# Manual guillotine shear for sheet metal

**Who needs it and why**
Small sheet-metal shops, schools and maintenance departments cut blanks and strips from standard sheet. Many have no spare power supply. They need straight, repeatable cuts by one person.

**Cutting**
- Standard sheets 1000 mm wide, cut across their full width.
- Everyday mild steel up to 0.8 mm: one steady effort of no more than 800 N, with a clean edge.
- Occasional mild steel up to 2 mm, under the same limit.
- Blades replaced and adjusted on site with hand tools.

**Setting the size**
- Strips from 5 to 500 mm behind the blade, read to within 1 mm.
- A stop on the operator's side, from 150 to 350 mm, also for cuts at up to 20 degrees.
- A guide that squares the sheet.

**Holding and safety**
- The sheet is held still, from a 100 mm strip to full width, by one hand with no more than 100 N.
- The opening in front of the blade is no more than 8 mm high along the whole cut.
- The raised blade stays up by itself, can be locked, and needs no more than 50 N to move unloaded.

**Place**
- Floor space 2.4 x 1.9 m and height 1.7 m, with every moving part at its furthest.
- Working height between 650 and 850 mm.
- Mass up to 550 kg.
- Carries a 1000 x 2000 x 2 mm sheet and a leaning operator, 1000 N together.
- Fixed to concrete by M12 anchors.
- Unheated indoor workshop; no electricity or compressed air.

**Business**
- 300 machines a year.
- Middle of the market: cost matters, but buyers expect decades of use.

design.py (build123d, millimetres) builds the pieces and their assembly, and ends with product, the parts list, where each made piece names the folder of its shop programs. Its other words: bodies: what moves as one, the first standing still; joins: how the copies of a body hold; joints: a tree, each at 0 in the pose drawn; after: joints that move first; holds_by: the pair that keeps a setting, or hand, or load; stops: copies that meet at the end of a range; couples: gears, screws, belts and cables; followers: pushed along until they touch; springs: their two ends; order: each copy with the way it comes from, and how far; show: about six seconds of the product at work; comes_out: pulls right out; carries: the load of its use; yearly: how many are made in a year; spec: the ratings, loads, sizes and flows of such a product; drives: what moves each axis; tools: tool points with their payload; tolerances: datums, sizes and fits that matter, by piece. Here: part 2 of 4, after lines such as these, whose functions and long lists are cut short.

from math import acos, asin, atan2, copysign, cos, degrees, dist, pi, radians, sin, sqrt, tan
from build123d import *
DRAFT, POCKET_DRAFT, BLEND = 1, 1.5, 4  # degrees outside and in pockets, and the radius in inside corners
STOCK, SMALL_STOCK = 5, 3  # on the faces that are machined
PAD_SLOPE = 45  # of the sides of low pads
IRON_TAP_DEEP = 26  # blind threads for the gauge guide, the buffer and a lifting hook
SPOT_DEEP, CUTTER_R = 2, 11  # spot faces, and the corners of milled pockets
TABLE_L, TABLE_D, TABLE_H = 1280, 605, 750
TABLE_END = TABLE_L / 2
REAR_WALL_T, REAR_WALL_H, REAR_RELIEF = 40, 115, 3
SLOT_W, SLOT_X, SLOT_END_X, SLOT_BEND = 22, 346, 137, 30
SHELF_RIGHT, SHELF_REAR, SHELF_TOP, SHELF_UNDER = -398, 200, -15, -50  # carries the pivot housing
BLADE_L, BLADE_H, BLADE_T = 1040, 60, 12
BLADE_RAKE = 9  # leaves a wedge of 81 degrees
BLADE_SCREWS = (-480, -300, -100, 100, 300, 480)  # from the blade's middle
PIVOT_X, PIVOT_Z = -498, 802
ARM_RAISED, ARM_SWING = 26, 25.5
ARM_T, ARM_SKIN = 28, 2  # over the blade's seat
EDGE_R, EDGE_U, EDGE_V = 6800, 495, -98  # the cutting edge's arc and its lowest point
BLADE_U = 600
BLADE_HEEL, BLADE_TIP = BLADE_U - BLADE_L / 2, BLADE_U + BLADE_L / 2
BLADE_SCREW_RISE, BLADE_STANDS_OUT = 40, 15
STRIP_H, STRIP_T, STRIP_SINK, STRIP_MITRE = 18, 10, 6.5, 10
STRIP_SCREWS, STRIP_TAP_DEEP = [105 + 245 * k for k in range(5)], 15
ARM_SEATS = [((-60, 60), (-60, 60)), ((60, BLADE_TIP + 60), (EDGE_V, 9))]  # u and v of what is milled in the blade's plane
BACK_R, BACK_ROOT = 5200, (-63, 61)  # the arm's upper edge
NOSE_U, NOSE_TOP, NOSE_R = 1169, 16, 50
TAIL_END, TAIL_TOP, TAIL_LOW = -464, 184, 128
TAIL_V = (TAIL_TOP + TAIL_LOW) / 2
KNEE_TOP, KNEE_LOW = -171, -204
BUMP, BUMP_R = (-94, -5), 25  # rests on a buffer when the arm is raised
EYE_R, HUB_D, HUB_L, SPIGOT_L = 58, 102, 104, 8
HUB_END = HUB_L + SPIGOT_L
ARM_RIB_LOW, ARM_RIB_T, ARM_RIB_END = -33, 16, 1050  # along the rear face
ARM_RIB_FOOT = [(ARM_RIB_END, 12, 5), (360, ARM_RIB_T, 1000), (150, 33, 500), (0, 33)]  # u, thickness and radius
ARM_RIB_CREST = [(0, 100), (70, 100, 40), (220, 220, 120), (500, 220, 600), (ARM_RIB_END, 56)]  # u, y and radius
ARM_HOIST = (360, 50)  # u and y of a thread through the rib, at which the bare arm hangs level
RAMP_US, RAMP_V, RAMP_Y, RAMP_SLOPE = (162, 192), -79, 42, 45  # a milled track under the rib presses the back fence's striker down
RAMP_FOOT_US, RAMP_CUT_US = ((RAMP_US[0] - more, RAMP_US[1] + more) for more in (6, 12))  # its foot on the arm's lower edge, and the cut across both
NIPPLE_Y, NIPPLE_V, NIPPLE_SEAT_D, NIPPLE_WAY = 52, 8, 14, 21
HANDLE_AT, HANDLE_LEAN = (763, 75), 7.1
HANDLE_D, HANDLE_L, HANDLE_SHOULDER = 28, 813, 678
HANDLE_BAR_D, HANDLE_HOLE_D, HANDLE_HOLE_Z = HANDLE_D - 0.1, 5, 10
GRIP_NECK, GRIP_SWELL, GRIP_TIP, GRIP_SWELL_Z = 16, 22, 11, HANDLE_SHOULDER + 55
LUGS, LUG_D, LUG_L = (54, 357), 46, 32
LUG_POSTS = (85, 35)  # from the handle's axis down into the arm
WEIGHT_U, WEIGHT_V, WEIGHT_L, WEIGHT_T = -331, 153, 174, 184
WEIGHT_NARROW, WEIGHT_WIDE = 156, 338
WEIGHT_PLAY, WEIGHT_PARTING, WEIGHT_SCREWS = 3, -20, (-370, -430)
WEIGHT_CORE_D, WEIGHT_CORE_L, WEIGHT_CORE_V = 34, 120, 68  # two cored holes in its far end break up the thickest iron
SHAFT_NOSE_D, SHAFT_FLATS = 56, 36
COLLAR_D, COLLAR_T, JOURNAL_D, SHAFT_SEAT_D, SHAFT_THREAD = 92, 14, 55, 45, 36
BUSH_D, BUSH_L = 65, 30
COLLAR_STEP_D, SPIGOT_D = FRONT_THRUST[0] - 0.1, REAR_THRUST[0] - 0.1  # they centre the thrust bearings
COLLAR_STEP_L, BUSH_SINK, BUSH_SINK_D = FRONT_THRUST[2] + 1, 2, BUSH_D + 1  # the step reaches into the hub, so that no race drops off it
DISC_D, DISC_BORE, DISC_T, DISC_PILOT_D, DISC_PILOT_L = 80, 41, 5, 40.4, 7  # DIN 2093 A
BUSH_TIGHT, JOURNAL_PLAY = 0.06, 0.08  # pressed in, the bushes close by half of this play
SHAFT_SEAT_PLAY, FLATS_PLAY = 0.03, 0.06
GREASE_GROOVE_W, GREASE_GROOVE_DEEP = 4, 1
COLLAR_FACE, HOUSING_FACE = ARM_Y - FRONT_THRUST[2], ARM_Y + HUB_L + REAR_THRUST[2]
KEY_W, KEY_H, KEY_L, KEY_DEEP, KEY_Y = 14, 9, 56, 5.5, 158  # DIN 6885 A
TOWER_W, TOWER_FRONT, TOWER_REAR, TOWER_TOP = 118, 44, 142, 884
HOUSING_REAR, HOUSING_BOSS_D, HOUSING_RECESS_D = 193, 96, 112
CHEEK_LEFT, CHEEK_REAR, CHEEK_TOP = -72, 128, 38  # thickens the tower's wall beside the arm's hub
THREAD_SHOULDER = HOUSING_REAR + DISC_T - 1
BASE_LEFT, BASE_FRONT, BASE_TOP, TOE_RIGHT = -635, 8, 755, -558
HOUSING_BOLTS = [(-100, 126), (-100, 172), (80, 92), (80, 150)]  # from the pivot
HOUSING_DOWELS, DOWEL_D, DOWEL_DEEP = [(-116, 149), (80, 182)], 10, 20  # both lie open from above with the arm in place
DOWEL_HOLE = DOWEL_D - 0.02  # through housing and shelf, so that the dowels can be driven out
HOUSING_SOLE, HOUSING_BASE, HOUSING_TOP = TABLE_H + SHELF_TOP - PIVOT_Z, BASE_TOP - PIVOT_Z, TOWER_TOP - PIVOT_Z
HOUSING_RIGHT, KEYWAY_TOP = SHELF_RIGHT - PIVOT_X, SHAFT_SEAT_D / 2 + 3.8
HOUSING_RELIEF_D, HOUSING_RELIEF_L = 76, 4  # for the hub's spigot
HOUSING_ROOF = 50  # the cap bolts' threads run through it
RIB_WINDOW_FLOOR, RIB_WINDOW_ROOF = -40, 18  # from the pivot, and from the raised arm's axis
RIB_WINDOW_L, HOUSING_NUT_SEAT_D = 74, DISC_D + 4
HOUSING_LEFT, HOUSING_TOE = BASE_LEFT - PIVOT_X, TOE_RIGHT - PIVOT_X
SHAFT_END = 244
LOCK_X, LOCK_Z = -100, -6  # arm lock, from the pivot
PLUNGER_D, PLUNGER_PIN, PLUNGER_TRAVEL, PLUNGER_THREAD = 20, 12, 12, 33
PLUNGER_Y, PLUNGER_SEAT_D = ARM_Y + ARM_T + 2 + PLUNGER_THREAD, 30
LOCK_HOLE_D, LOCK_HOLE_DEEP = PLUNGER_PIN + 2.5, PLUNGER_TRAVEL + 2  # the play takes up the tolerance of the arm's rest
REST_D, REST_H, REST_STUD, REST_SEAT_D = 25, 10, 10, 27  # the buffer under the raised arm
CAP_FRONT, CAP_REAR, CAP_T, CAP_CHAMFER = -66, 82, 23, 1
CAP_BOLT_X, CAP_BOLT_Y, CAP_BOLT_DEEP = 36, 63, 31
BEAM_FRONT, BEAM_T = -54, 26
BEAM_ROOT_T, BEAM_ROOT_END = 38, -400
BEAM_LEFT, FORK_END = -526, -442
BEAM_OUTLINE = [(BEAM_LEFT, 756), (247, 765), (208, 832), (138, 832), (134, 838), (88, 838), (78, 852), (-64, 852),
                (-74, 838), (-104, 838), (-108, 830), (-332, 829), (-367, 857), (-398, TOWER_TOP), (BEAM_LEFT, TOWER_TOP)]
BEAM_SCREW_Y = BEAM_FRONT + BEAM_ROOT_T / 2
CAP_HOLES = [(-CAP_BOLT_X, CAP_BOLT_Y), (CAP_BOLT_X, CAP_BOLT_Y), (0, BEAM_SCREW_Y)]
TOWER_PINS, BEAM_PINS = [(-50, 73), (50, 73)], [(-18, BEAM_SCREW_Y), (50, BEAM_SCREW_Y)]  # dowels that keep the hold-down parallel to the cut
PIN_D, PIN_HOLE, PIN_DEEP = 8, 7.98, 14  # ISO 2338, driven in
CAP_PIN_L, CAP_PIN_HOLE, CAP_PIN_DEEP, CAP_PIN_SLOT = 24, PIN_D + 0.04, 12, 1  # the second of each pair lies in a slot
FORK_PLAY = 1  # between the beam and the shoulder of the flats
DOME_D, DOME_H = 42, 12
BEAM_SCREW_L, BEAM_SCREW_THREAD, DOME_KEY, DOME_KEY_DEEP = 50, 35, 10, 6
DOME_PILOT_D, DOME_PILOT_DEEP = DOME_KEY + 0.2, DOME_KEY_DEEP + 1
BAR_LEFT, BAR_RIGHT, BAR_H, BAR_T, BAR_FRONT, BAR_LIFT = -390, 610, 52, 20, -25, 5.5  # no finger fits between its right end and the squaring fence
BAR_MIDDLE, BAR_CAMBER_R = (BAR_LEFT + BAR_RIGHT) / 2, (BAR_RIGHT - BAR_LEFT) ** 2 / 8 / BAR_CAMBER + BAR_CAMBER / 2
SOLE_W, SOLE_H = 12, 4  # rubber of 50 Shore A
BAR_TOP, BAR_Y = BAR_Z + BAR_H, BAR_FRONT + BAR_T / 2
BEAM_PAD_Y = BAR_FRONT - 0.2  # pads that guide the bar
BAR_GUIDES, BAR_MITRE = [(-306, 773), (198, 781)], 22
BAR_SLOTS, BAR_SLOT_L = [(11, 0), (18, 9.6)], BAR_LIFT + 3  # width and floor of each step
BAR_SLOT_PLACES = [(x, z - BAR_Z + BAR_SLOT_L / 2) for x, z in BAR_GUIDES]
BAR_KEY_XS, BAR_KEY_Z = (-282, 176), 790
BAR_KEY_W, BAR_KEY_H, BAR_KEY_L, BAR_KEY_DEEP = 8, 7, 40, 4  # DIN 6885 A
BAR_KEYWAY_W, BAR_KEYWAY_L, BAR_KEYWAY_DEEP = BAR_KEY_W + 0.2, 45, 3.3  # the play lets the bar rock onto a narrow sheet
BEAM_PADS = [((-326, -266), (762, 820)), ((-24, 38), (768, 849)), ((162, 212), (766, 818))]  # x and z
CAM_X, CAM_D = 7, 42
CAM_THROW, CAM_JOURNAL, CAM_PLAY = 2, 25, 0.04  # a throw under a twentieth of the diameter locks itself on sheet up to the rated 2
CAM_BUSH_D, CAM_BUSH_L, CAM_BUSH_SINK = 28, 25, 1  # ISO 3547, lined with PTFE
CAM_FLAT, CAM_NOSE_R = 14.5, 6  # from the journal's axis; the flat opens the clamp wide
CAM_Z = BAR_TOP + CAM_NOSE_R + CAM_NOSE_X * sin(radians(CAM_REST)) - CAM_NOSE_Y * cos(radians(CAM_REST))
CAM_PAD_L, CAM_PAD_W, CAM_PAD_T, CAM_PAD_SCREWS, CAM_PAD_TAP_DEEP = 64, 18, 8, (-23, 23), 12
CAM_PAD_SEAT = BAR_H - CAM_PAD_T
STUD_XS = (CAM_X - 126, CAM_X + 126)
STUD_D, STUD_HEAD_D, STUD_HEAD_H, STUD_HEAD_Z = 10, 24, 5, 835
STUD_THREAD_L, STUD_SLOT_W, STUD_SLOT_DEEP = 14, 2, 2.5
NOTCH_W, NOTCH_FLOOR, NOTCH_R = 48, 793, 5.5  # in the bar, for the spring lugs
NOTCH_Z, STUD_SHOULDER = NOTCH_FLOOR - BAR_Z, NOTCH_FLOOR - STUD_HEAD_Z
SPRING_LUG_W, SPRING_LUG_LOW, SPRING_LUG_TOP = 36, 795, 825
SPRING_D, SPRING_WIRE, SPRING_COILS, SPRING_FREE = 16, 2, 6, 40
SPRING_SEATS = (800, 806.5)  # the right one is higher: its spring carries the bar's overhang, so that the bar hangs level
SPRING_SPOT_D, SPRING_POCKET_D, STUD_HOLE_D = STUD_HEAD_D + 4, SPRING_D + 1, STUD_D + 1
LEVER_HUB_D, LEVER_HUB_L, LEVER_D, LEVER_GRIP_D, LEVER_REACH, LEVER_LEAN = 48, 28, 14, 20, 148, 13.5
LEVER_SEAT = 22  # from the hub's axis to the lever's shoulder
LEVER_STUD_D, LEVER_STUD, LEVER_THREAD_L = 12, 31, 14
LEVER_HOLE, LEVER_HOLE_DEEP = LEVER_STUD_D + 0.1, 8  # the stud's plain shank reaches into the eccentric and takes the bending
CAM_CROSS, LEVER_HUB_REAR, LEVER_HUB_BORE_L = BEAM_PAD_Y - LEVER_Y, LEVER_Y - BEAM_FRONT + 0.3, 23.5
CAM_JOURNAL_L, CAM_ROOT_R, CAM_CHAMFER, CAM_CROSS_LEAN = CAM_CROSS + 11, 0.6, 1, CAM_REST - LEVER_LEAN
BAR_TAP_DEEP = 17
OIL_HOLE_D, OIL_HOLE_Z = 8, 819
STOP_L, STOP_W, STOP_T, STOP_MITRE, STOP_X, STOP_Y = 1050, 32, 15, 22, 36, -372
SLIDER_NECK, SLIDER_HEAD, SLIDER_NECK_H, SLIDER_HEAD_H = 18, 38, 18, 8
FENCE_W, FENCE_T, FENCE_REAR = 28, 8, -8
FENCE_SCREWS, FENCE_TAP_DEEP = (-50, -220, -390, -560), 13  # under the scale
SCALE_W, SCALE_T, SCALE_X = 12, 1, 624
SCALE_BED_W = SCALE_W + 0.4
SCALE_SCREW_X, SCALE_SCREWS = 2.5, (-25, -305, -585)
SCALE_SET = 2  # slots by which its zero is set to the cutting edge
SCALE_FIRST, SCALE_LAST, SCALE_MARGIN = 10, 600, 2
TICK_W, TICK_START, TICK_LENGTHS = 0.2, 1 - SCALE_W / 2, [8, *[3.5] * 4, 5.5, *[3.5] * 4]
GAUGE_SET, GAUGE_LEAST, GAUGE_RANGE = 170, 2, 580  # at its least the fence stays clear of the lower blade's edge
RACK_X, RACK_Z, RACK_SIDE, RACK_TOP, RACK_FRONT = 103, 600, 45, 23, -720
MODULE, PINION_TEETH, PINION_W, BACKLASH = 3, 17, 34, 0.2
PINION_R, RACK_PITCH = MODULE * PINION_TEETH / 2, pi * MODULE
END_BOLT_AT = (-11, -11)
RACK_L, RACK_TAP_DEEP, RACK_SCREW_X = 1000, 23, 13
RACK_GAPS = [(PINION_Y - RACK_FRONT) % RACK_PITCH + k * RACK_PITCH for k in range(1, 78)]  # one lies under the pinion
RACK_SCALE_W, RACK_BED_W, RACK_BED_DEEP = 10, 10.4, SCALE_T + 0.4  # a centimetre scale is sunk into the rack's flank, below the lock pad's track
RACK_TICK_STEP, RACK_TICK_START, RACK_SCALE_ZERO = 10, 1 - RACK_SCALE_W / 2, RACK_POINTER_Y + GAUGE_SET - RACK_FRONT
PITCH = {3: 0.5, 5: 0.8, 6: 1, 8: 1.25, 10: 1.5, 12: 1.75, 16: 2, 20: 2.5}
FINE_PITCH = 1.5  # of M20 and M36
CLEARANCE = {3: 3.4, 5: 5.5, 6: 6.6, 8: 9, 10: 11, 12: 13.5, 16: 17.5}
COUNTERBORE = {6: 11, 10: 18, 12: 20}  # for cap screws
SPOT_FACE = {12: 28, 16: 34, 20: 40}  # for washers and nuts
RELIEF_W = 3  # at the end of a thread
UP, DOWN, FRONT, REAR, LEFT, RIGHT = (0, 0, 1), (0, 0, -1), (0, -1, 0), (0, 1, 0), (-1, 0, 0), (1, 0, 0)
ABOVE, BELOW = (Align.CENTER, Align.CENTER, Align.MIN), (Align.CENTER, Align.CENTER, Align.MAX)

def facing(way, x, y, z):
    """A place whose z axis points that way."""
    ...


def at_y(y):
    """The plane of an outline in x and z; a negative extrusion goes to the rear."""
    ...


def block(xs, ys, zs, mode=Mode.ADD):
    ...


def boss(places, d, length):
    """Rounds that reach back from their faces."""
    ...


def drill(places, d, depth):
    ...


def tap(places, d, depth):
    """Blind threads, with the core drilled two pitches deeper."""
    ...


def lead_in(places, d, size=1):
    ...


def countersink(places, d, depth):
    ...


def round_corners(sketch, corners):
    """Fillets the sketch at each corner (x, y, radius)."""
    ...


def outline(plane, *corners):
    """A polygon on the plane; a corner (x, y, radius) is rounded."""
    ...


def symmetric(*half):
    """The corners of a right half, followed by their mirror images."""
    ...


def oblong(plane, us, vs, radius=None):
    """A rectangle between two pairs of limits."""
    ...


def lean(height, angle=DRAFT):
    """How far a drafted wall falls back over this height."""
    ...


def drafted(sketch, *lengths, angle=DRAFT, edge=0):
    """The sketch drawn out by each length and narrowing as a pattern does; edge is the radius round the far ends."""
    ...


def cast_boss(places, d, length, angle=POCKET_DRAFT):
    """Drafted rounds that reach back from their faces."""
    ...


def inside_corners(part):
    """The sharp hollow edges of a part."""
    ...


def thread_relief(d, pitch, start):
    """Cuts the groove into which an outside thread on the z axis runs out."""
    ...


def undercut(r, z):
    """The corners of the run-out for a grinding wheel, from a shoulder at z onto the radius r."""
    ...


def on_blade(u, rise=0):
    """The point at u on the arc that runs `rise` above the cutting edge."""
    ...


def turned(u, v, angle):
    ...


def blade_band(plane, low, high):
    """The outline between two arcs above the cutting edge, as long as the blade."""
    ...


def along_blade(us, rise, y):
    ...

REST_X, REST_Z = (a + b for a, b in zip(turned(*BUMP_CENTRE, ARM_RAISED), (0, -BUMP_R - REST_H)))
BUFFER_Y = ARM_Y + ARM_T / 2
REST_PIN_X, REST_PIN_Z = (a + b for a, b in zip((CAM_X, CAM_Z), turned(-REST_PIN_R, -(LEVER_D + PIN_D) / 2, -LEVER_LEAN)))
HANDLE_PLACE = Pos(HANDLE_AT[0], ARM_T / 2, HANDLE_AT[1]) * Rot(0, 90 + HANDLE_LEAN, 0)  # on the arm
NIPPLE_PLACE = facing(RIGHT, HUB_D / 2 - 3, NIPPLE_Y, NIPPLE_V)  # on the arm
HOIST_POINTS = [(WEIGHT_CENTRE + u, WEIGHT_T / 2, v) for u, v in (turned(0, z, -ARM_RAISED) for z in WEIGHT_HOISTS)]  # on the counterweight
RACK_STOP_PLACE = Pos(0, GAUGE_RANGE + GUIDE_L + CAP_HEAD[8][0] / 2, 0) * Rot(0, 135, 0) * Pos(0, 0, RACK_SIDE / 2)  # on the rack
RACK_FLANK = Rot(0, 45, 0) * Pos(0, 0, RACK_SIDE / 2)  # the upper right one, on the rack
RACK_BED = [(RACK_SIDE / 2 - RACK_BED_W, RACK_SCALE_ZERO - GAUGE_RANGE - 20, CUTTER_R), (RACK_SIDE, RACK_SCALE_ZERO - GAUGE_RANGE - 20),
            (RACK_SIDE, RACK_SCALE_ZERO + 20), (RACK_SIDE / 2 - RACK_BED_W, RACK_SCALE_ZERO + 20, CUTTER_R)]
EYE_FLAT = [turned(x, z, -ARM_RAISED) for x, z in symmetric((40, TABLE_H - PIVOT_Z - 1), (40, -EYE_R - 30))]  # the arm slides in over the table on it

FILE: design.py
# ---------------------------------------------------------------- pivot

def housing_core():
    """The shaft seat and the room for the arm's hub as they are cast."""
    seat, recess, floor = SHAFT_SEAT_D / 2 - SMALL_STOCK, HOUSING_RECESS_D / 2 - SMALL_STOCK, HOUSING_FACE - SMALL_STOCK
    front, rear = TOWER_FRONT - 10, HOUSING_REAR + 10
    with BuildPart() as core:
        revolve(outline(Plane.XY, (0, front), (recess, front), (recess, floor, BLEND), (seat, floor, BLEND), (seat, rear), (0, rear)), axis=Axis.Y)
    return core.part


def pivot_housing_casting():
    parting, deck = Plane.XY.offset(HOUSING_SOLE - SMALL_STOCK), Plane.XY.offset(HOUSING_BASE)
    left, toe, right = HOUSING_LEFT, HOUSING_TOE - 2, HOUSING_RIGHT + SMALL_STOCK
    front, tower, half = TOWER_FRONT - STOCK - 1, TOWER_W / 2 + lean(HOUSING_TOP - HOUSING_BASE), HOUSING_BOSS_D / 2
    plan = outline(parting, (left, BASE_FRONT, 5), (toe, BASE_FRONT, 5), (toe, front, BLEND), (right, front, 5),
                   (right, SHELF_REAR - 2, 12), (left, SHELF_REAR - 2, 12))
    with BuildPart() as casting:
        block((left, right), (-TABLE_D, TABLE_D), (HOUSING_SOLE - SMALL_STOCK, HOUSING_BASE))
        add(drafted(oblong(deck, (-tower, tower), (front + 1, TOWER_REAR), 6), HOUSING_TOP + SMALL_STOCK - HOUSING_BASE))
        # Cheek beside the hub, boss for the shaft, and ear for the arm lock
        for xs, ys, top, radius in (((CHEEK_LEFT, 0), (front + 13, CHEEK_REAR), CHEEK_TOP, 6),
                                    ((-half, half), (TOWER_REAR - 10, SHELF_REAR + 10), half, half - 4),
                                    ((LOCK_X - 20, 0), (front + 2, PLUNGER_Y + SMALL_STOCK), LOCK_Z + 22, 20)):
            with BuildPart() as lug:
                add(drafted(oblong(deck, xs, ys), top - HOUSING_BASE))
                fillet(lug.faces().sort_by(Axis.Z)[-1].edges().filter_by(Axis.Y), radius)
        fillet(inside_corners(casting), BLEND)
        add(drafted(plan, 2 * TOWER_W), mode=Mode.INTERSECT)
        add(housing_core(), mode=Mode.SUBTRACT)
    return casting.part


def make_pivot_housing():
    """Origin: on the pivot's axis, at the cut line."""
    floor, ear = facing(FRONT, 0, HOUSING_FACE, 0), facing(REAR, LOCK_X, PLUNGER_Y, LOCK_Z)
    bolts = [Pos(x, y, HOUSING_BASE) for x, y in HOUSING_BOLTS]
    with BuildPart() as housing:
        add(pivot_housing_casting())
        # Sole, top, right edge, and the front of tower and ear
        block((-TABLE_D, HOUSING_RIGHT), (0, TABLE_D), (HOUSING_SOLE, HOUSING_TOP), Mode.INTERSECT)
        block((HOUSING_TOE, HOUSING_RIGHT), (0, TOWER_FRONT), (HOUSING_SOLE, HOUSING_TOP), Mode.SUBTRACT)
        block((HOUSING_LEFT, 0), (0, TOWER_FRONT), (HOUSING_BASE, HOUSING_TOP), Mode.SUBTRACT)
        # Seats of the arm's rest, the disc spring and the arm lock
        drill([Pos(REST_X, BUFFER_Y, HOUSING_BASE)], REST_SEAT_D, HOUSING_BASE - REST_Z)
        drill([Pos(REST_X, BUFFER_Y, REST_Z)], 6, REST_Z - HOUSING_SOLE)
        drill([facing(FRONT, 0, HOUSING_REAR, 0)], HOUSING_NUT_SEAT_D, STOCK)
        drill([ear * Pos(0, 0, STOCK)], PLUNGER_SEAT_D, STOCK)
        drill([ear], PLUNGER_D, PLUNGER_THREAD)
        # Room for the arm's hub, and a window for its rib and its grease nipple
        drill([facing(REAR, 0, HOUSING_FACE, 0)], HOUSING_RECESS_D, HOUSING_FACE - TOWER_FRONT)
        extrude(outline(at_y(TOWER_FRONT), (0, RIB_WINDOW_FLOOR), (HOUSING_RIGHT, RIB_WINDOW_FLOOR), turned(HOUSING_RIGHT, RIB_WINDOW_ROOF, ARM_RAISED),
                        turned(0, RIB_WINDOW_ROOF, ARM_RAISED)), amount=-RIB_WINDOW_L, mode=Mode.SUBTRACT)
        # Shaft seat 45 H7 with a DIN 6885 keyway
        drill([floor], SHAFT_SEAT_D, HOUSING_REAR - HOUSING_FACE)
        drill([floor], HOUSING_RELIEF_D, HOUSING_RELIEF_L)
        lead_in([floor * Pos(0, 0, -HOUSING_RELIEF_L)], SHAFT_SEAT_D)
        block((-KEY_W / 2, KEY_W / 2), (HOUSING_FACE, HOUSING_REAR), (0, KEYWAY_TOP), Mode.SUBTRACT)
        drill([Pos(x, CAP_BOLT_Y, HOUSING_TOP) for x in (-CAP_BOLT_X, CAP_BOLT_X)], 16, HOUSING_ROOF)
        drill([Pos(x, y, HOUSING_TOP) for x, y in TOWER_PINS], PIN_HOLE, PIN_DEEP + 2)
        drill([bolt * Pos(0, 0, STOCK) for bolt in bolts], SPOT_FACE[16], STOCK + SPOT_DEEP)
        drill(bolts, CLEARANCE[16], HOUSING_BASE - HOUSING_SOLE)
        drill([Pos(x, y, HOUSING_BASE) for x, y in HOUSING_DOWELS], DOWEL_HOLE, HOUSING_BASE - HOUSING_SOLE)
    return housing.part


def make_pivot_shaft():
    """Along z, which points to the rear; z = 0 at the cut line. It stands still, and its flats carry the hold-down."""
    nose, journal, seat, thread = SHAFT_NOSE_D / 2, (JOURNAL_D - JOURNAL_PLAY) / 2, (SHAFT_SEAT_D - SHAFT_SEAT_PLAY) / 2, SHAFT_THREAD / 2
    pilot, step, root = DISC_PILOT_D / 2, THREAD_SHOULDER - DISC_PILOT_L, COLLAR_FACE + COLLAR_STEP_L
    with BuildPart() as shaft:
        revolve(outline(Plane.XZ, (0, BEAM_FRONT), (nose - 1, BEAM_FRONT), (nose, BEAM_FRONT + 1), (nose, COLLAR_FACE - COLLAR_T, 3),
                        (COLLAR_D / 2, COLLAR_FACE - COLLAR_T), (COLLAR_D / 2, COLLAR_FACE),
                        (COLLAR_STEP_D / 2, COLLAR_FACE), (COLLAR_STEP_D / 2, root - 0.5), (COLLAR_STEP_D / 2 - 0.5, root), *undercut(journal, root),
                        (journal, HOUSING_FACE), (journal - 1, HOUSING_FACE + 1), *undercut(seat, HOUSING_FACE + 1),
                        (seat, step - 1), (seat - 1, step), (pilot, step), (pilot, THREAD_SHOULDER),
                        (thread, THREAD_SHOULDER), (thread, SHAFT_END - 1.5), (thread - 1.5, SHAFT_END), (0, SHAFT_END)))
        thread_relief(SHAFT_THREAD, FINE_PITCH, THREAD_SHOULDER)
        for side in (-1, 1):
            block((-nose, nose), (side * (SHAFT_FLATS - FLATS_PLAY) / 2, side * nose), (BEAM_FRONT, BEAM_FRONT + BEAM_ROOT_T + FORK_PLAY), Mode.SUBTRACT)
        with BuildSketch(at_y(KEY_DEEP - SHAFT_SEAT_D / 2)):
            with Locations((0, KEY_Y)):
                SlotOverall(KEY_L, KEY_W, rotation=90)
        extrude(amount=KEY_H, mode=Mode.SUBTRACT)
    return shaft.part


def make_pivot_bush():
    with BuildPart() as bush:
        Cylinder((BUSH_D + BUSH_TIGHT) / 2, BUSH_L, align=BELOW)
        Hole(JOURNAL_D / 2)
        chamfer(bush.edges().filter_by(GeomType.CIRCLE), 1)
        # A groove on the unloaded side leads the grease to the thrust bearing
        block((0, JOURNAL_D / 2 + GREASE_GROOVE_DEEP), (-GREASE_GROOVE_W / 2, GREASE_GROOVE_W / 2), (-BUSH_L, 0), Mode.SUBTRACT)
    return bush.part


# ---------------------------------------------------------------- arm

def arm_outline():
    """The arm with its tail, in the plane where its mould parts."""
    end = TAIL_END - STOCK
    heel, toe = on_blade(BLADE_HEEL, BLADE_STANDS_OUT), on_blade(NOSE_U, BLADE_STANDS_OUT)
    eye_start, eye_end = (-sqrt(EYE_R ** 2 - BUMP[1] ** 2), BUMP[1]), turned(0, -EYE_R, -9)
    with BuildSketch(at_y(ARM_T / 2)) as plate:
        with BuildLine():
            Polyline(BACK_ROOT, (KNEE_TOP, TAIL_TOP), (end, TAIL_TOP), (end, TAIL_LOW), (KNEE_LOW, TAIL_LOW), BUMP, eye_start)
            RadiusArc(eye_start, eye_end, -EYE_R)
            Line(eye_end, heel)
            RadiusArc(heel, toe, BLADE_STANDS_OUT - EDGE_R)
            Line(toe, (NOSE_U, NOSE_TOP))
            RadiusArc((NOSE_U, NOSE_TOP), BACK_ROOT, BACK_R)
        make_face()
        round_corners(plate, [(*BACK_ROOT, 70), (KNEE_TOP, TAIL_TOP, 80), (end, TAIL_TOP, 8), (end, TAIL_LOW, 8),
                              (KNEE_LOW, TAIL_LOW, 35), (*BUMP, BUMP_R), (*eye_start, 8), (NOSE_U, NOSE_TOP, NOSE_R)])
        Circle(EYE_R, arc_size=180, align=None)
        # Foot of the ramp
        add(oblong(Plane.XY, RAMP_FOOT_US, (RAMP_V - STOCK, ARM_RIB_LOW)))
        round_corners(plate, [(*on_blade(u, BLADE_STANDS_OUT), BLEND) for u in RAMP_FOOT_US])
        # Posts of the handle lugs
        for along, post in zip(LUGS, LUG_POSTS):
            place = Pos(*HANDLE_AT) * Rot(0, 0, -HANDLE_LEAN) * Pos(along, 0)
            with Locations(place):
                Rectangle(LUG_L, post, align=(Align.CENTER, Align.MAX))
            roots = [(place * Pos(side * LUG_L / 2, 16 - post)).position for side in (-1, 1)]
            round_corners(plate, [(root.X, root.Y, 8) for root in roots])
    return plate.sketch


def handle_lug():
    """One lug with the blend into its post; z is the handle's axis, and x points down the post."""
    with BuildPart() as lug:
        with BuildSketch() as section:
            Circle(LUG_D / 2)
            add(oblong(Plane.XY, (0, LUG_D / 2 + 5), (ARM_SKIN - ARM_T / 2, ARM_T / 2)))
            fillet(section.vertices().filter_by_position(Axis.X, 1, LUG_D / 2 - 1), 8)
        extrude(amount=LUG_L, both=True)
        add(drafted(oblong(Plane.XZ, (-LUG_D, LUG_D), (-LUG_L / 2, LUG_L / 2)), LUG_D, -LUG_D), mode=Mode.INTERSECT)
    return lug.part


def arm_rib():
    """It carries the cut's side thrust to the hub."""
    foot = outline(at_y(ARM_T), (0, ARM_RIB_LOW), (ARM_RIB_END, ARM_RIB_LOW, 5), *[(u, ARM_RIB_LOW + thick, *radius) for u, thick, *radius in ARM_RIB_FOOT])
    with BuildPart() as rib:
        add(drafted(foot, -max(corner[1] for corner in ARM_RIB_CREST)))
        extrude(outline(Plane.XY, (0, 0), *ARM_RIB_CREST, (ARM_RIB_END, 0)), amount=-HUB_D, mode=Mode.INTERSECT)
        fillet([edge for edge in rib.edges() if edge.bounding_box().min.Y > ARM_T + 1], 3)
    return rib.part


def on_ramp(v, stock=0):
    """The point of the ramp's slope at the height v."""
    return RAMP_Y + (v - RAMP_V) / tan(radians(RAMP_SLOPE)) + stock / sin(radians(RAMP_SLOPE)), v


def under_ramp():
    """y and v of the corners of what is milled off the ramp."""
    (end, top), low = on_ramp(ARM_RIB_LOW - 2), RAMP_V - 2 * STOCK
    return [(0, low), (0, RAMP_V), on_ramp(RAMP_V), (end, top), (end + 20, top), (end + 20, low)]


def arm_ramp():
    """The gusset under the rib as it is cast."""
    low, top = RAMP_V - STOCK, ARM_RIB_LOW + STOCK
    with BuildPart() as ramp:
        add(drafted(oblong(at_y(ARM_T / 2), RAMP_US, (low, top)), -HUB_L))
        extrude(outline(Plane.YZ, (0, low), on_ramp(low, STOCK), on_ramp(top, STOCK), (0, top)), amount=ARM_RIB_END, mode=Mode.INTERSECT)
    return ramp.part


def arm_casting():
    with BuildPart() as casting:
        add(drafted(arm_outline(), ARM_T / 2 - ARM_SKIN, -ARM_T / 2))
        # Hub, rib and ramp
        cast_boss([facing(REAR, 0, HUB_END + STOCK, 0)], HUB_D, HUB_END + STOCK - ARM_T, angle=DRAFT)
        add([arm_rib(), arm_ramp()])
        fillet([edge for edge in inside_corners(casting) if edge.center().Y > ARM_T - 1], BLEND)
        # Raised seats for the thrust bearing and the blade
        cast_boss([facing(FRONT, 0, -STOCK, 0)], COLLAR_D, STOCK + ARM_SKIN, angle=PAD_SLOPE)
        add(drafted(blade_band(at_y(ARM_SKIN), BLADE_STANDS_OUT + 4, BLADE_H + STRIP_H), STOCK + ARM_SKIN, angle=PAD_SLOPE))
        with Locations(*[HANDLE_PLACE * Pos(0, 0, along) for along in LUGS]):
            add(handle_lug())
        drill([facing(FRONT, 0, -STOCK, 0)], BUSH_D - 2 * STOCK, HUB_END + 2 * STOCK)
    return casting.part

def make_arm():
    """Origin: on the pivot's axis, in the face that takes the blade; x is u and z is v."""
    lock_u, lock_v = turned(LOCK_X, LOCK_Z, -ARM_RAISED)
    hub = [facing(REAR, 0, HUB_END, 0)]
    with BuildPart() as arm:
        add(arm_casting())
        block((TAIL_END - 2 * STOCK, TAIL_END), (0, 2 * ARM_T), (TAIL_LOW - STOCK, TAIL_TOP + STOCK), Mode.SUBTRACT)
        for us, vs in ARM_SEATS:
            block(us, (-2 * STOCK, 0), vs, Mode.SUBTRACT)
        extrude(outline(Plane.XZ, *EYE_FLAT), amount=-2 * ARM_T, mode=Mode.SUBTRACT)
        extrude(outline(Plane.YZ.offset(RAMP_CUT_US[0]), *under_ramp()), amount=RAMP_CUT_US[1] - RAMP_CUT_US[0], mode=Mode.SUBTRACT)
        drill([HANDLE_PLACE * Pos(0, 0, HANDLE_L)], HANDLE_D, HANDLE_L)
        drill([HANDLE_PLACE * facing(FRONT, 0, -LUG_D / 2, along) for along in LUGS], 8, LUG_D / 2)
        # Spigot for the rear thrust bearing, bush seat 65 H7, room for the collar's step, and grease way
        drill([facing(FRONT, 0, HUB_END, 0)], 2 * EYE_R, STOCK)
        revolve(oblong(Plane.XY, (SPIGOT_D / 2, EYE_R), (HUB_L, HUB_END)), axis=Axis.Y, mode=Mode.SUBTRACT)
        drill(hub, BUSH_D, HUB_END)
        drill([facing(FRONT, 0, 0, 0)], BUSH_SINK_D, BUSH_SINK)
        lead_in(hub, BUSH_D, 0.5)
        drill([NIPPLE_PLACE * Pos(0, 0, STOCK)], NIPPLE_SEAT_D, STOCK)
        drill([NIPPLE_PLACE], 8, NIPPLE_WAY)
        drill(along_blade([BLADE_U + u for u in BLADE_SCREWS], BLADE_SCREW_RISE, 0), 12, ARM_T)
        tap(along_blade(STRIP_SCREWS, BLADE_H + STRIP_H / 2, 0), 6, STRIP_TAP_DEEP)
        drill([facing(REAR, u, ARM_T, TAIL_V) for u in WEIGHT_SCREWS], 12, ARM_T)
        drill([facing(REAR, lock_u, ARM_T, lock_v)], LOCK_HOLE_D, LOCK_HOLE_DEEP)
        drill([Pos(*ARM_HOIST, 0)], 12, -ARM_RIB_LOW)
    return arm.part


def make_upper_blade():
    """Origin: on the pivot's axis, in the face that passes the lower blade."""
    with BuildPart() as blade:
        extrude(blade_band(Plane.XZ, -1, BLADE_H), amount=-BLADE_T)
        # The ground bevel of the edge
        with Locations(facing(REAR, EDGE_U, 0, EDGE_V + EDGE_R)):
            Cone(EDGE_R, EDGE_R - lean(BLADE_T, BLADE_RAKE), BLADE_T, align=ABOVE, mode=Mode.INTERSECT)
        countersink(along_blade([BLADE_U + u for u in BLADE_SCREWS], BLADE_SCREW_RISE, 0), 12, BLADE_T)
    return blade.part


def make_backing_strip():
    """Origin: on the pivot's axis, in the strip's front face. The blade's back bears on it."""
    screws = along_blade(STRIP_SCREWS, BLADE_H + STRIP_H / 2, 0)
    with BuildPart() as strip:
        extrude(blade_band(Plane.XZ, BLADE_H, BLADE_H + STRIP_H), amount=-STRIP_T)
        chamfer(strip.edges().filter_by(Axis.Y).sort_by(Axis.Z)[-1], STRIP_MITRE)
        drill(screws, CLEARANCE[6], STRIP_T)
        drill(screws, COUNTERBORE[6], STRIP_SINK)
    return strip.part


def handle_section():
    bar, tip = HANDLE_BAR_D / 2, GRIP_TIP / 2
    with BuildSketch(Plane.XZ) as section:
        with BuildLine():
            shank = Polyline((0, HANDLE_L), (0, 0), (bar - 2, 0), (bar, 2), (bar, HANDLE_SHOULDER - 4), (GRIP_NECK / 2, HANDLE_SHOULDER))
            grip = ThreePointArc(shank @ 1, (GRIP_SWELL / 2, GRIP_SWELL_Z), (tip, HANDLE_L - tip))
            RadiusArc(grip @ 1, (0, HANDLE_L), -tip)
        make_face()
    return section.sketch


def make_handle():
    with BuildPart() as handle:
        revolve(handle_section())
        drill([facing(FRONT, 0, -HANDLE_D / 2, HANDLE_HOLE_Z)], HANDLE_HOLE_D, HANDLE_D)
    return handle.part


def weight_slot():
    """The cored room for the tail, which is drawn against its rear wall."""
    length, floor, roof = WEIGHT_U - TAIL_END + 4, TAIL_LOW - WEIGHT_V - WEIGHT_PLAY, TAIL_TOP - WEIGHT_V + WEIGHT_PLAY
    with BuildPart() as slot:
        block((-length, 10), (ARM_SKIN - ARM_T / 2 - 2 * WEIGHT_PLAY, ARM_T / 2), (floor, roof))
        fillet(slot.edges(), WEIGHT_PLAY)
        boss([facing(RIGHT, 10, 0, floor - 1)], 10, length)  # a cored groove under the tail
    return slot.part


def weight_cores():
    with BuildPart() as cores:
        cast_boss([facing(RIGHT, WEIGHT_CORE_L - WEIGHT_L, 0, side * WEIGHT_CORE_V) for side in (-1, 1)], WEIGHT_CORE_D, WEIGHT_CORE_L + 10)
        fillet(cores.edges().group_by(Axis.X)[-1], 2 * BLEND)
    return cores.part


def counterweight_casting():
    with BuildPart() as casting:
        add(drafted(outline(at_y(WEIGHT_PARTING), (0, -WEIGHT_NARROW / 2, 9), (0, WEIGHT_NARROW / 2, 9), (-WEIGHT_L, WEIGHT_WIDE / 2, 7),
                            (-WEIGHT_L, -WEIGHT_WIDE / 2, 7)), WEIGHT_PARTING + WEIGHT_T / 2, WEIGHT_PARTING - WEIGHT_T / 2, edge=BLEND))
        add([weight_slot(), weight_cores()], mode=Mode.SUBTRACT)
    return casting.part


def make_counterweight():
    """Origin: the middle of the face that the tail enters."""
    with BuildPart() as weight:
        add(counterweight_casting())
        countersink([facing(REAR, u - WEIGHT_U, WEIGHT_T / 2, TAIL_V - WEIGHT_V) for u in WEIGHT_SCREWS], 12, WEIGHT_T / 2)
        tap([facing(REAR, *point) for point in HOIST_POINTS], 12, IRON_TAP_DEEP)
    return weight.part


# ---------------------------------------------------------------- hold-down

def beam_casting():
    """It lies on its front face, which is machined."""
    rear, top = BEAM_FRONT + BEAM_T, TOWER_TOP - TABLE_H
    shape = [(x, z - TABLE_H, 3) for x, z in BEAM_OUTLINE[:-1]] + [(BEAM_OUTLINE[-2][0] - STOCK, top + STOCK), (BEAM_LEFT, top + STOCK)]
    with BuildPart() as casting:
        block((-TABLE_END, TABLE_END), (BEAM_FRONT - STOCK, rear), (-top, 2 * top))
        # The thick root, and lugs for the return springs
        add(drafted(oblong(at_y(rear), (BEAM_LEFT - 20, BEAM_ROOT_END), (-20, top + 20)), BEAM_T - BEAM_ROOT_T - STOCK, angle=10))
        for x in STUD_XS:
            add(drafted(oblong(at_y(rear), (x - SPRING_LUG_W / 2, x + SPRING_LUG_W / 2), (SPRING_LUG_LOW - TABLE_H, SPRING_LUG_TOP + SPOT_DEEP - TABLE_H), 5),
                        rear + REAR_RELIEF, edge=3))
        fillet(inside_corners(casting), BLEND)
        # Three pads on which the clamp bar runs
        for xs, (low, high) in BEAM_PADS:
            add(drafted(oblong(at_y(rear), xs, (low - TABLE_H, high - TABLE_H), 10), rear - BEAM_PAD_Y - STOCK, angle=PAD_SLOPE))
        add(drafted(outline(at_y(BEAM_FRONT - STOCK), *shape), BEAM_FRONT - STOCK), mode=Mode.INTERSECT)
    return casting.part


def make_beam():
    """Origin: the middle of the cut line, as for the table."""
    cam_z, top = CAM_Z - TABLE_H, TOWER_TOP - TABLE_H
    with BuildPart() as beam:
        add(beam_casting())
        # Front, top, the back of the root, and the pads
        block((-TABLE_END, TABLE_END), (BEAM_FRONT, 0), (0, top), Mode.INTERSECT)
        block((-TABLE_END, BEAM_ROOT_END), (BEAM_FRONT + BEAM_ROOT_T, 0), (0, top), Mode.SUBTRACT)
        for xs, _ in BEAM_PADS:
            block(xs, (BEAM_PAD_Y, 0), (0, top), Mode.SUBTRACT)
        with BuildSketch(at_y(BEAM_FRONT)):
            with Locations((BEAM_LEFT, PIVOT_Z - TABLE_H)):
                SlotOverall(2 * (FORK_END - BEAM_LEFT), SHAFT_FLATS)
        extrude(amount=-BEAM_ROOT_T, mode=Mode.SUBTRACT)
        tap([Pos(PIVOT_X, BEAM_SCREW_Y, top)], 16, CAP_BOLT_DEEP)
        drill([Pos(PIVOT_X + x, y, top) for x, y in BEAM_PINS], PIN_HOLE, PIN_DEEP + 2)
        # Pockets for the return springs
        for x, seat in zip(STUD_XS, SPRING_SEATS):
            for d, floor in ((SPRING_SPOT_D, SPRING_LUG_TOP), (SPRING_POCKET_D, seat), (STUD_HOLE_D, NOTCH_FLOOR)):
                drill([Pos(x, BAR_Y, top)], d, TOWER_TOP - floor)
        drill([facing(FRONT, STUD_XS[0], BEAM_FRONT, OIL_HOLE_Z - TABLE_H)], OIL_HOLE_D, BAR_Y - BEAM_FRONT)
        # Seat 28 H7 of the eccentric's bush
        drill([facing(FRONT, CAM_X, BEAM_FRONT, cam_z)], CAM_BUSH_D, BEAM_ROOT_T)
        lead_in([facing(REAR, CAM_X, BEAM_PAD_Y, cam_z)], CAM_BUSH_D, 0.5)
        drill([facing(FRONT, REST_PIN_X, BEAM_FRONT, REST_PIN_Z - TABLE_H)], PIN_HOLE, PIN_DEEP + 2)
        through, blind = [facing(REAR, x, BEAM_PAD_Y, z - TABLE_H) for x, z in BAR_GUIDES]
        drill([through], 8, BEAM_ROOT_T)
        tap([blind], 8, BAR_TAP_DEEP)
        # Seats of the two DIN 6885 keys that guide the clamp bar
        with BuildSketch(at_y(BEAM_PAD_Y)):
            with Locations(*[(x, BAR_KEY_Z - TABLE_H) for x in BAR_KEY_XS]):
                SlotOverall(BAR_KEY_L, BAR_KEY_W, rotation=90)
        extrude(amount=BAR_KEY_DEEP, mode=Mode.SUBTRACT)
    return beam.part


def make_cap_plate():
    """Origin: in its underside, over the pivot's axis at the cut line."""
    with BuildPart() as cap:
        block((-TOWER_W / 2, TOWER_W / 2), (CAP_FRONT, CAP_REAR), (0, CAP_T))
        chamfer(cap.edges().group_by(Axis.Z)[-1], CAP_CHAMFER)
        drill([Pos(x, y, CAP_T) for x, y in CAP_HOLES], CLEARANCE[16], CAP_T)
        # A hole and a slot for each pair of dowels
        with BuildSketch():
            for first, second in (TOWER_PINS, BEAM_PINS):
                with Locations(first):
                    Circle(CAP_PIN_HOLE / 2)
                with Locations(second):
                    SlotCenterToCenter(CAP_PIN_SLOT, CAP_PIN_HOLE)
        extrude(amount=CAP_PIN_DEEP, mode=Mode.SUBTRACT)
    return cap.part


def beam_screw_section():
    return outline(Plane.XZ, (0, -BEAM_SCREW_L), (6.5, -BEAM_SCREW_L), (8, 1.5 - BEAM_SCREW_L), (8, 0, 0.6), (DOME_D / 2, 0), (DOME_D / 2, DOME_H - 4, 6),
                   (10, DOME_H, 20), (0, DOME_H))


def make_beam_screw():
    with BuildPart() as screw:
        revolve(beam_screw_section())
        # The socket and its pilot hole
        socket(DOME_H, DOME_KEY, DOME_KEY_DEEP)
        drill([Pos(0, 0, DOME_H)], DOME_PILOT_D, DOME_PILOT_DEEP)
    return screw.part


def bar_notches():
    """The corners of the rooms for the two spring lugs, and of the cam pad's seat."""
    notches = [*[(x, NOTCH_W / 2, NOTCH_Z) for x in STUD_XS], (CAM_X, CAM_PAD_L / 2 + NOTCH_R + 0.5, CAM_PAD_SEAT)]
    return [[(x + u, *rest) for u, *rest in symmetric((half, floor, NOTCH_R), (half, BAR_H + 10))] for x, half, floor in notches]


def sole_band():
    """The side of the sole, as it lies in the clamp bar's hollow."""
    with BuildSketch(Plane.XZ) as band:
        with BuildLine():
            first = RadiusArc((BAR_LEFT, -SOLE_H), (BAR_RIGHT, -SOLE_H), BAR_CAMBER_R)
            second = RadiusArc((BAR_RIGHT, 0), (BAR_LEFT, 0), -BAR_CAMBER_R)
            Line(first @ 1, second @ 0)
            Line(second @ 1, first @ 0)
        make_face()
    return band.sketch


def make_clamp_bar():
    """Origin: in its front lower edge, at the table's middle."""
    with BuildPart() as bar:
        extrude(outline(Plane.XZ, (BAR_LEFT, 0), (BAR_RIGHT, 0), (BAR_RIGHT, BAR_H - BAR_MITRE), (BAR_RIGHT - BAR_MITRE, BAR_H), (BAR_LEFT, BAR_H)),
                amount=-BAR_T)
        for corners in bar_notches():
            extrude(outline(Plane.XZ, *corners), amount=-BAR_T, mode=Mode.SUBTRACT)
        extrude(sole_band(), amount=BAR_T, dir=REAR, mode=Mode.SUBTRACT)
        tap([Pos(x, BAR_T / 2, NOTCH_Z) for x in STUD_XS], 8, BAR_TAP_DEEP)
        tap([Pos(CAM_X + x, BAR_T / 2, CAM_PAD_SEAT) for x in CAM_PAD_SCREWS], 5, CAM_PAD_TAP_DEEP)
        # Two keyways that are open at the top
        with BuildSketch(Plane.XZ):
            with Locations(*[(x, BAR_H) for x in BAR_KEY_XS]):
                SlotOverall(2 * BAR_KEYWAY_L, BAR_KEYWAY_W, rotation=90)
        extrude(amount=-BAR_KEYWAY_DEEP, mode=Mode.SUBTRACT)
        # Stepped slots for the screws that keep it on the beam
        for width, floor in BAR_SLOTS:
            with BuildSketch(at_y(floor)):
                with Locations(*BAR_SLOT_PLACES):
                    SlotCenterToCenter(BAR_SLOT_L, width, rotation=90)
            extrude(amount=-BAR_T, mode=Mode.SUBTRACT)
    return bar.part


def make_clamp_sole():
    """A strip that is glued into the bar's hollow. Origin: level with the bar's ends, at the table's middle."""
    with BuildPart() as sole:
        extrude(sole_band(), amount=SOLE_W / 2, both=True)
    return sole.part


def make_cam_pad():
    """Origin: the middle of the hardened face on which the eccentric bears."""
    with BuildPart() as pad:
        Box(CAM_PAD_L, CAM_PAD_W, CAM_PAD_T, align=BELOW)
        countersink([Pos(x, 0, 0) for x in CAM_PAD_SCREWS], 5, CAM_PAD_T)
    return pad.part


def spring_stud_section():
    tip = STUD_SHOULDER - STUD_THREAD_L
    return outline(Plane.XZ, (0, tip), (3, tip), (4, tip + 1), (4, STUD_SHOULDER), (STUD_D / 2, STUD_SHOULDER), (STUD_D / 2, 0, 0.6),
                   (STUD_HEAD_D / 2, 0), (STUD_HEAD_D / 2, STUD_HEAD_H - 2), (5, STUD_HEAD_H, 10), (0, STUD_HEAD_H))


def make_spring_stud():
    """Origin: under its head."""
    with BuildPart() as stud:
        revolve(spring_stud_section())
        thread_relief(8, PITCH[8], STUD_SHOULDER - RELIEF_W)
        # For a screwdriver
        block((-STUD_HEAD_D, STUD_HEAD_D), (-STUD_SLOT_W / 2, STUD_SLOT_W / 2), (STUD_HEAD_H - STUD_SLOT_DEEP, STUD_HEAD_H), Mode.SUBTRACT)
    return stud.part


def coil_spring(length):
    with BuildPart() as spring:
        Cylinder(SPRING_D / 2, length, align=ABOVE)
        Hole(SPRING_D / 2 - SPRING_WIRE)
    return spring.part


def make_return_spring():
    return coil_spring(STUD_HEAD_Z - SPRING_SEATS[0])


def make_balance_spring():
    return coil_spring(STUD_HEAD_Z - SPRING_SEATS[1])


def cam_section():
    """A round that stands off the journal's axis, with a flat between two noses on its low side."""
    with BuildSketch() as cam:
        with Locations((0, CAM_THROW)):
            Circle(CAM_D / 2)
        with Locations((0, -CAM_FLAT)):
            Rectangle(CAM_D, CAM_D, align=(Align.CENTER, Align.MAX), mode=Mode.SUBTRACT)
        fillet(cam.vertices().group_by(Axis.Y)[0], CAM_NOSE_R)
    return cam.sketch


def make_eccentric():
    """Along z, which points to the front; z = 0 is the cam's shoulder, and its throw points to +y."""
    with BuildPart() as eccentric:
        Cylinder((CAM_JOURNAL - CAM_PLAY) / 2, CAM_JOURNAL_L, align=ABOVE)
        extrude(cam_section(), amount=BAR_T, dir=DOWN)
        fillet(inside_corners(eccentric), CAM_ROOT_R)
        ends = eccentric.edges().group_by(Axis.Z)
        chamfer(ends[0] + ends[-1], CAM_CHAMFER)
        for d, depth in ((LEVER_STUD_D, CAM_JOURNAL), (LEVER_HOLE, LEVER_HOLE_DEEP)):
            drill([Rot(0, 0, CAM_CROSS_LEAN) * facing(LEFT, -CAM_JOURNAL / 2, 0, CAM_CROSS)], d, depth)
    return eccentric.part


def lever_hub_section():
    rear, front, r = LEVER_HUB_REAR, LEVER_HUB_REAR + LEVER_HUB_L, LEVER_HUB_D / 2
    return outline(Plane.XZ, (0, rear), (r - 1, rear), (r, rear + 1), (r, front - 6), (r - 8, front), (0, front))


def make_lever_hub():
    """Along z, which points to the front; z = 0 is the lever's axis, and the lever points to -x."""
    r = LEVER_HUB_D / 2
    with BuildPart() as hub:
        revolve(lever_hub_section())
        # Seats of the eccentric and the lever
        drill([facing(DOWN, 0, 0, LEVER_HUB_REAR)], CAM_JOURNAL, LEVER_HUB_BORE_L)
        drill([facing(LEFT, -r, 0, 0)], LEVER_D + 1, r - LEVER_SEAT)
        drill([facing(LEFT, -r, 0, 0)], LEVER_HOLE, r)
    return hub.part


def clamp_lever_section():
    end, r = LEVER_REACH - LEVER_SEAT, LEVER_STUD_D / 2
    return outline(Plane.XZ, (0, -LEVER_STUD), (r - 1, -LEVER_STUD), (r, 1 - LEVER_STUD), (r, 0), (LEVER_D / 2, 0), (LEVER_D / 2, end - 54, 10),
                   (LEVER_GRIP_D / 2 - 1, end - 46, 10), (LEVER_GRIP_D / 2 + 0.5, end, 8), (0, end))


def make_clamp_lever():
    """Origin: at its shoulder. Its stud passes through the hub into the eccentric, and so carries the torque."""
    with BuildPart() as lever:
        revolve(clamp_lever_section())
    return lever.part


# ---------------------------------------------------------------- table stop and squaring fence

def make_stop_bar():
    with BuildPart() as bar:
        extrude(outline(Plane.XY, *symmetric((STOP_L / 2 - STOP_MITRE, -STOP_W / 2), (STOP_L / 2, STOP_MITRE - STOP_W / 2), (STOP_L / 2, STOP_W / 2))),
                amount=STOP_T)
        drill([Pos(x - STOP_X, 0, STOP_T) for x in (-SLOT_X, SLOT_X)], CLEARANCE[10], STOP_T)
    return bar.part


def make_sliding_nut():
    """Origin: in the face that grips the table's underside. The square neck passes the slot's bend, but can't spin."""
    with BuildPart() as nut:
        Cylinder(SLIDER_HEAD / 2, SLIDER_HEAD_H, align=BELOW)
        chamfer(nut.edges().filter_by(GeomType.CIRCLE), 1)
        Box(SLIDER_NECK, SLIDER_NECK, SLIDER_NECK_H, align=ABOVE)
        Hole(5)
    return nut.part


def make_squaring_fence():
    """Origin: in its underside, on the scale's middle line, at the cut line."""
    outer = TABLE_END - SCALE_X
    with BuildPart() as fence:
        block((outer - FENCE_W, outer), (-TABLE_D, FENCE_REAR), (0, FENCE_T))
        block((-SCALE_BED_W / 2, SCALE_BED_W / 2), (-TABLE_D, FENCE_REAR), (FENCE_T - SCALE_T, FENCE_T), Mode.SUBTRACT)
        countersink([Pos(0, y, FENCE_T - SCALE_T) for y in FENCE_SCREWS], 5, FENCE_T)
        drill([Pos(SCALE_SCREW_X, y, FENCE_T) for y in SCALE_SCREWS], 3, FENCE_T)
    return fence.part


def make_scale():
    """Millimetres from the cut line, which is its origin."""
    with BuildPart() as rule:
        block((-SCALE_W / 2, SCALE_W / 2), (-SCALE_LAST - SCALE_MARGIN, SCALE_MARGIN - SCALE_FIRST), (0, SCALE_T))
        with BuildSketch():
            with Locations(*[(SCALE_SCREW_X, y) for y in SCALE_SCREWS]):
                SlotCenterToCenter(SCALE_SET, CLEARANCE[3], rotation=90)
        extrude(amount=SCALE_T, mode=Mode.SUBTRACT)
        ticks = []
        for length in TICK_LENGTHS:
            ticks.append(Box(length, TICK_W, 0.3, align=(Align.MIN, Align.CENTER, Align.MAX), mode=Mode.PRIVATE))
        add([Pos(TICK_START, -mm, SCALE_T) * ticks[mm % 10] for mm in range(SCALE_FIRST, SCALE_LAST + 1)], mode=Mode.SUBTRACT)
    return rule.part


# ---------------------------------------------------------------- back gauge

def diamond(plane, side):
    """A square that stands on its corner."""
    half = side / sqrt(2)
    return outline(plane, (half, 0), (0, half), (-half, 0), (0, -half))


def make_rack_bar():
    """Origin: on its axis, in the front end. Teeth of 20 degrees are cut across the upper corner."""
    half_gap, flank = (RACK_PITCH + BACKLASH) / 4, tan(radians(20))
    with BuildPart() as rack:
        extrude(diamond(Plane.XZ, RACK_SIDE), amount=-RACK_L)
        block((-RACK_SIDE, RACK_SIDE), (0, RACK_L), (RACK_TOP, RACK_SIDE), Mode.SUBTRACT)
        with BuildSketch(Plane.YZ):
            with Locations(*[(y, RACK_TOP - MODULE) for y in RACK_GAPS]):
                Polygon(*symmetric((half_gap - 1.25 * MODULE * flank, -1.25 * MODULE), (half_gap + MODULE * flank, MODULE)), align=None)
        extrude(amount=RACK_SIDE, both=True, mode=Mode.SUBTRACT)
        tap([facing(FRONT, END_BOLT_AT[0], 0, END_BOLT_AT[1])], 10, RACK_TAP_DEEP)
        tap([facing(REAR, x, RACK_L, 0) for x in (-RACK_SCREW_X, RACK_SCREW_X)], 10, RACK_TAP_DEEP)
        tap([RACK_STOP_PLACE], 8, RACK_TAP_DEEP)
        extrude(outline(Plane(RACK_FLANK), *RACK_BED), amount=-RACK_BED_DEEP, mode=Mode.SUBTRACT)
    return rack.part


def rack_scale_outline():
    return oblong(Plane.XY, (-RACK_SCALE_W / 2, RACK_SCALE_W / 2), (-GAUGE_RANGE - RACK_TICK_STEP / 2, RACK_TICK_STEP / 2))


def make_rack_scale():
    """The back fence's distance from the cut, in centimetres from its origin."""
    with BuildPart() as rule:
        extrude(rack_scale_outline(), amount=SCALE_T)
        with BuildSketch(Plane.XY.offset(SCALE_T)):
            for cm in range(GAUGE_RANGE // RACK_TICK_STEP + 1):
                with Locations((RACK_TICK_START, -cm * RACK_TICK_STEP)):
                    Rectangle(TICK_LENGTHS[cm % 10], TICK_W, align=(Align.MIN, Align.CENTER))
        extrude(amount=-0.3, mode=Mode.SUBTRACT)
    return rule.part
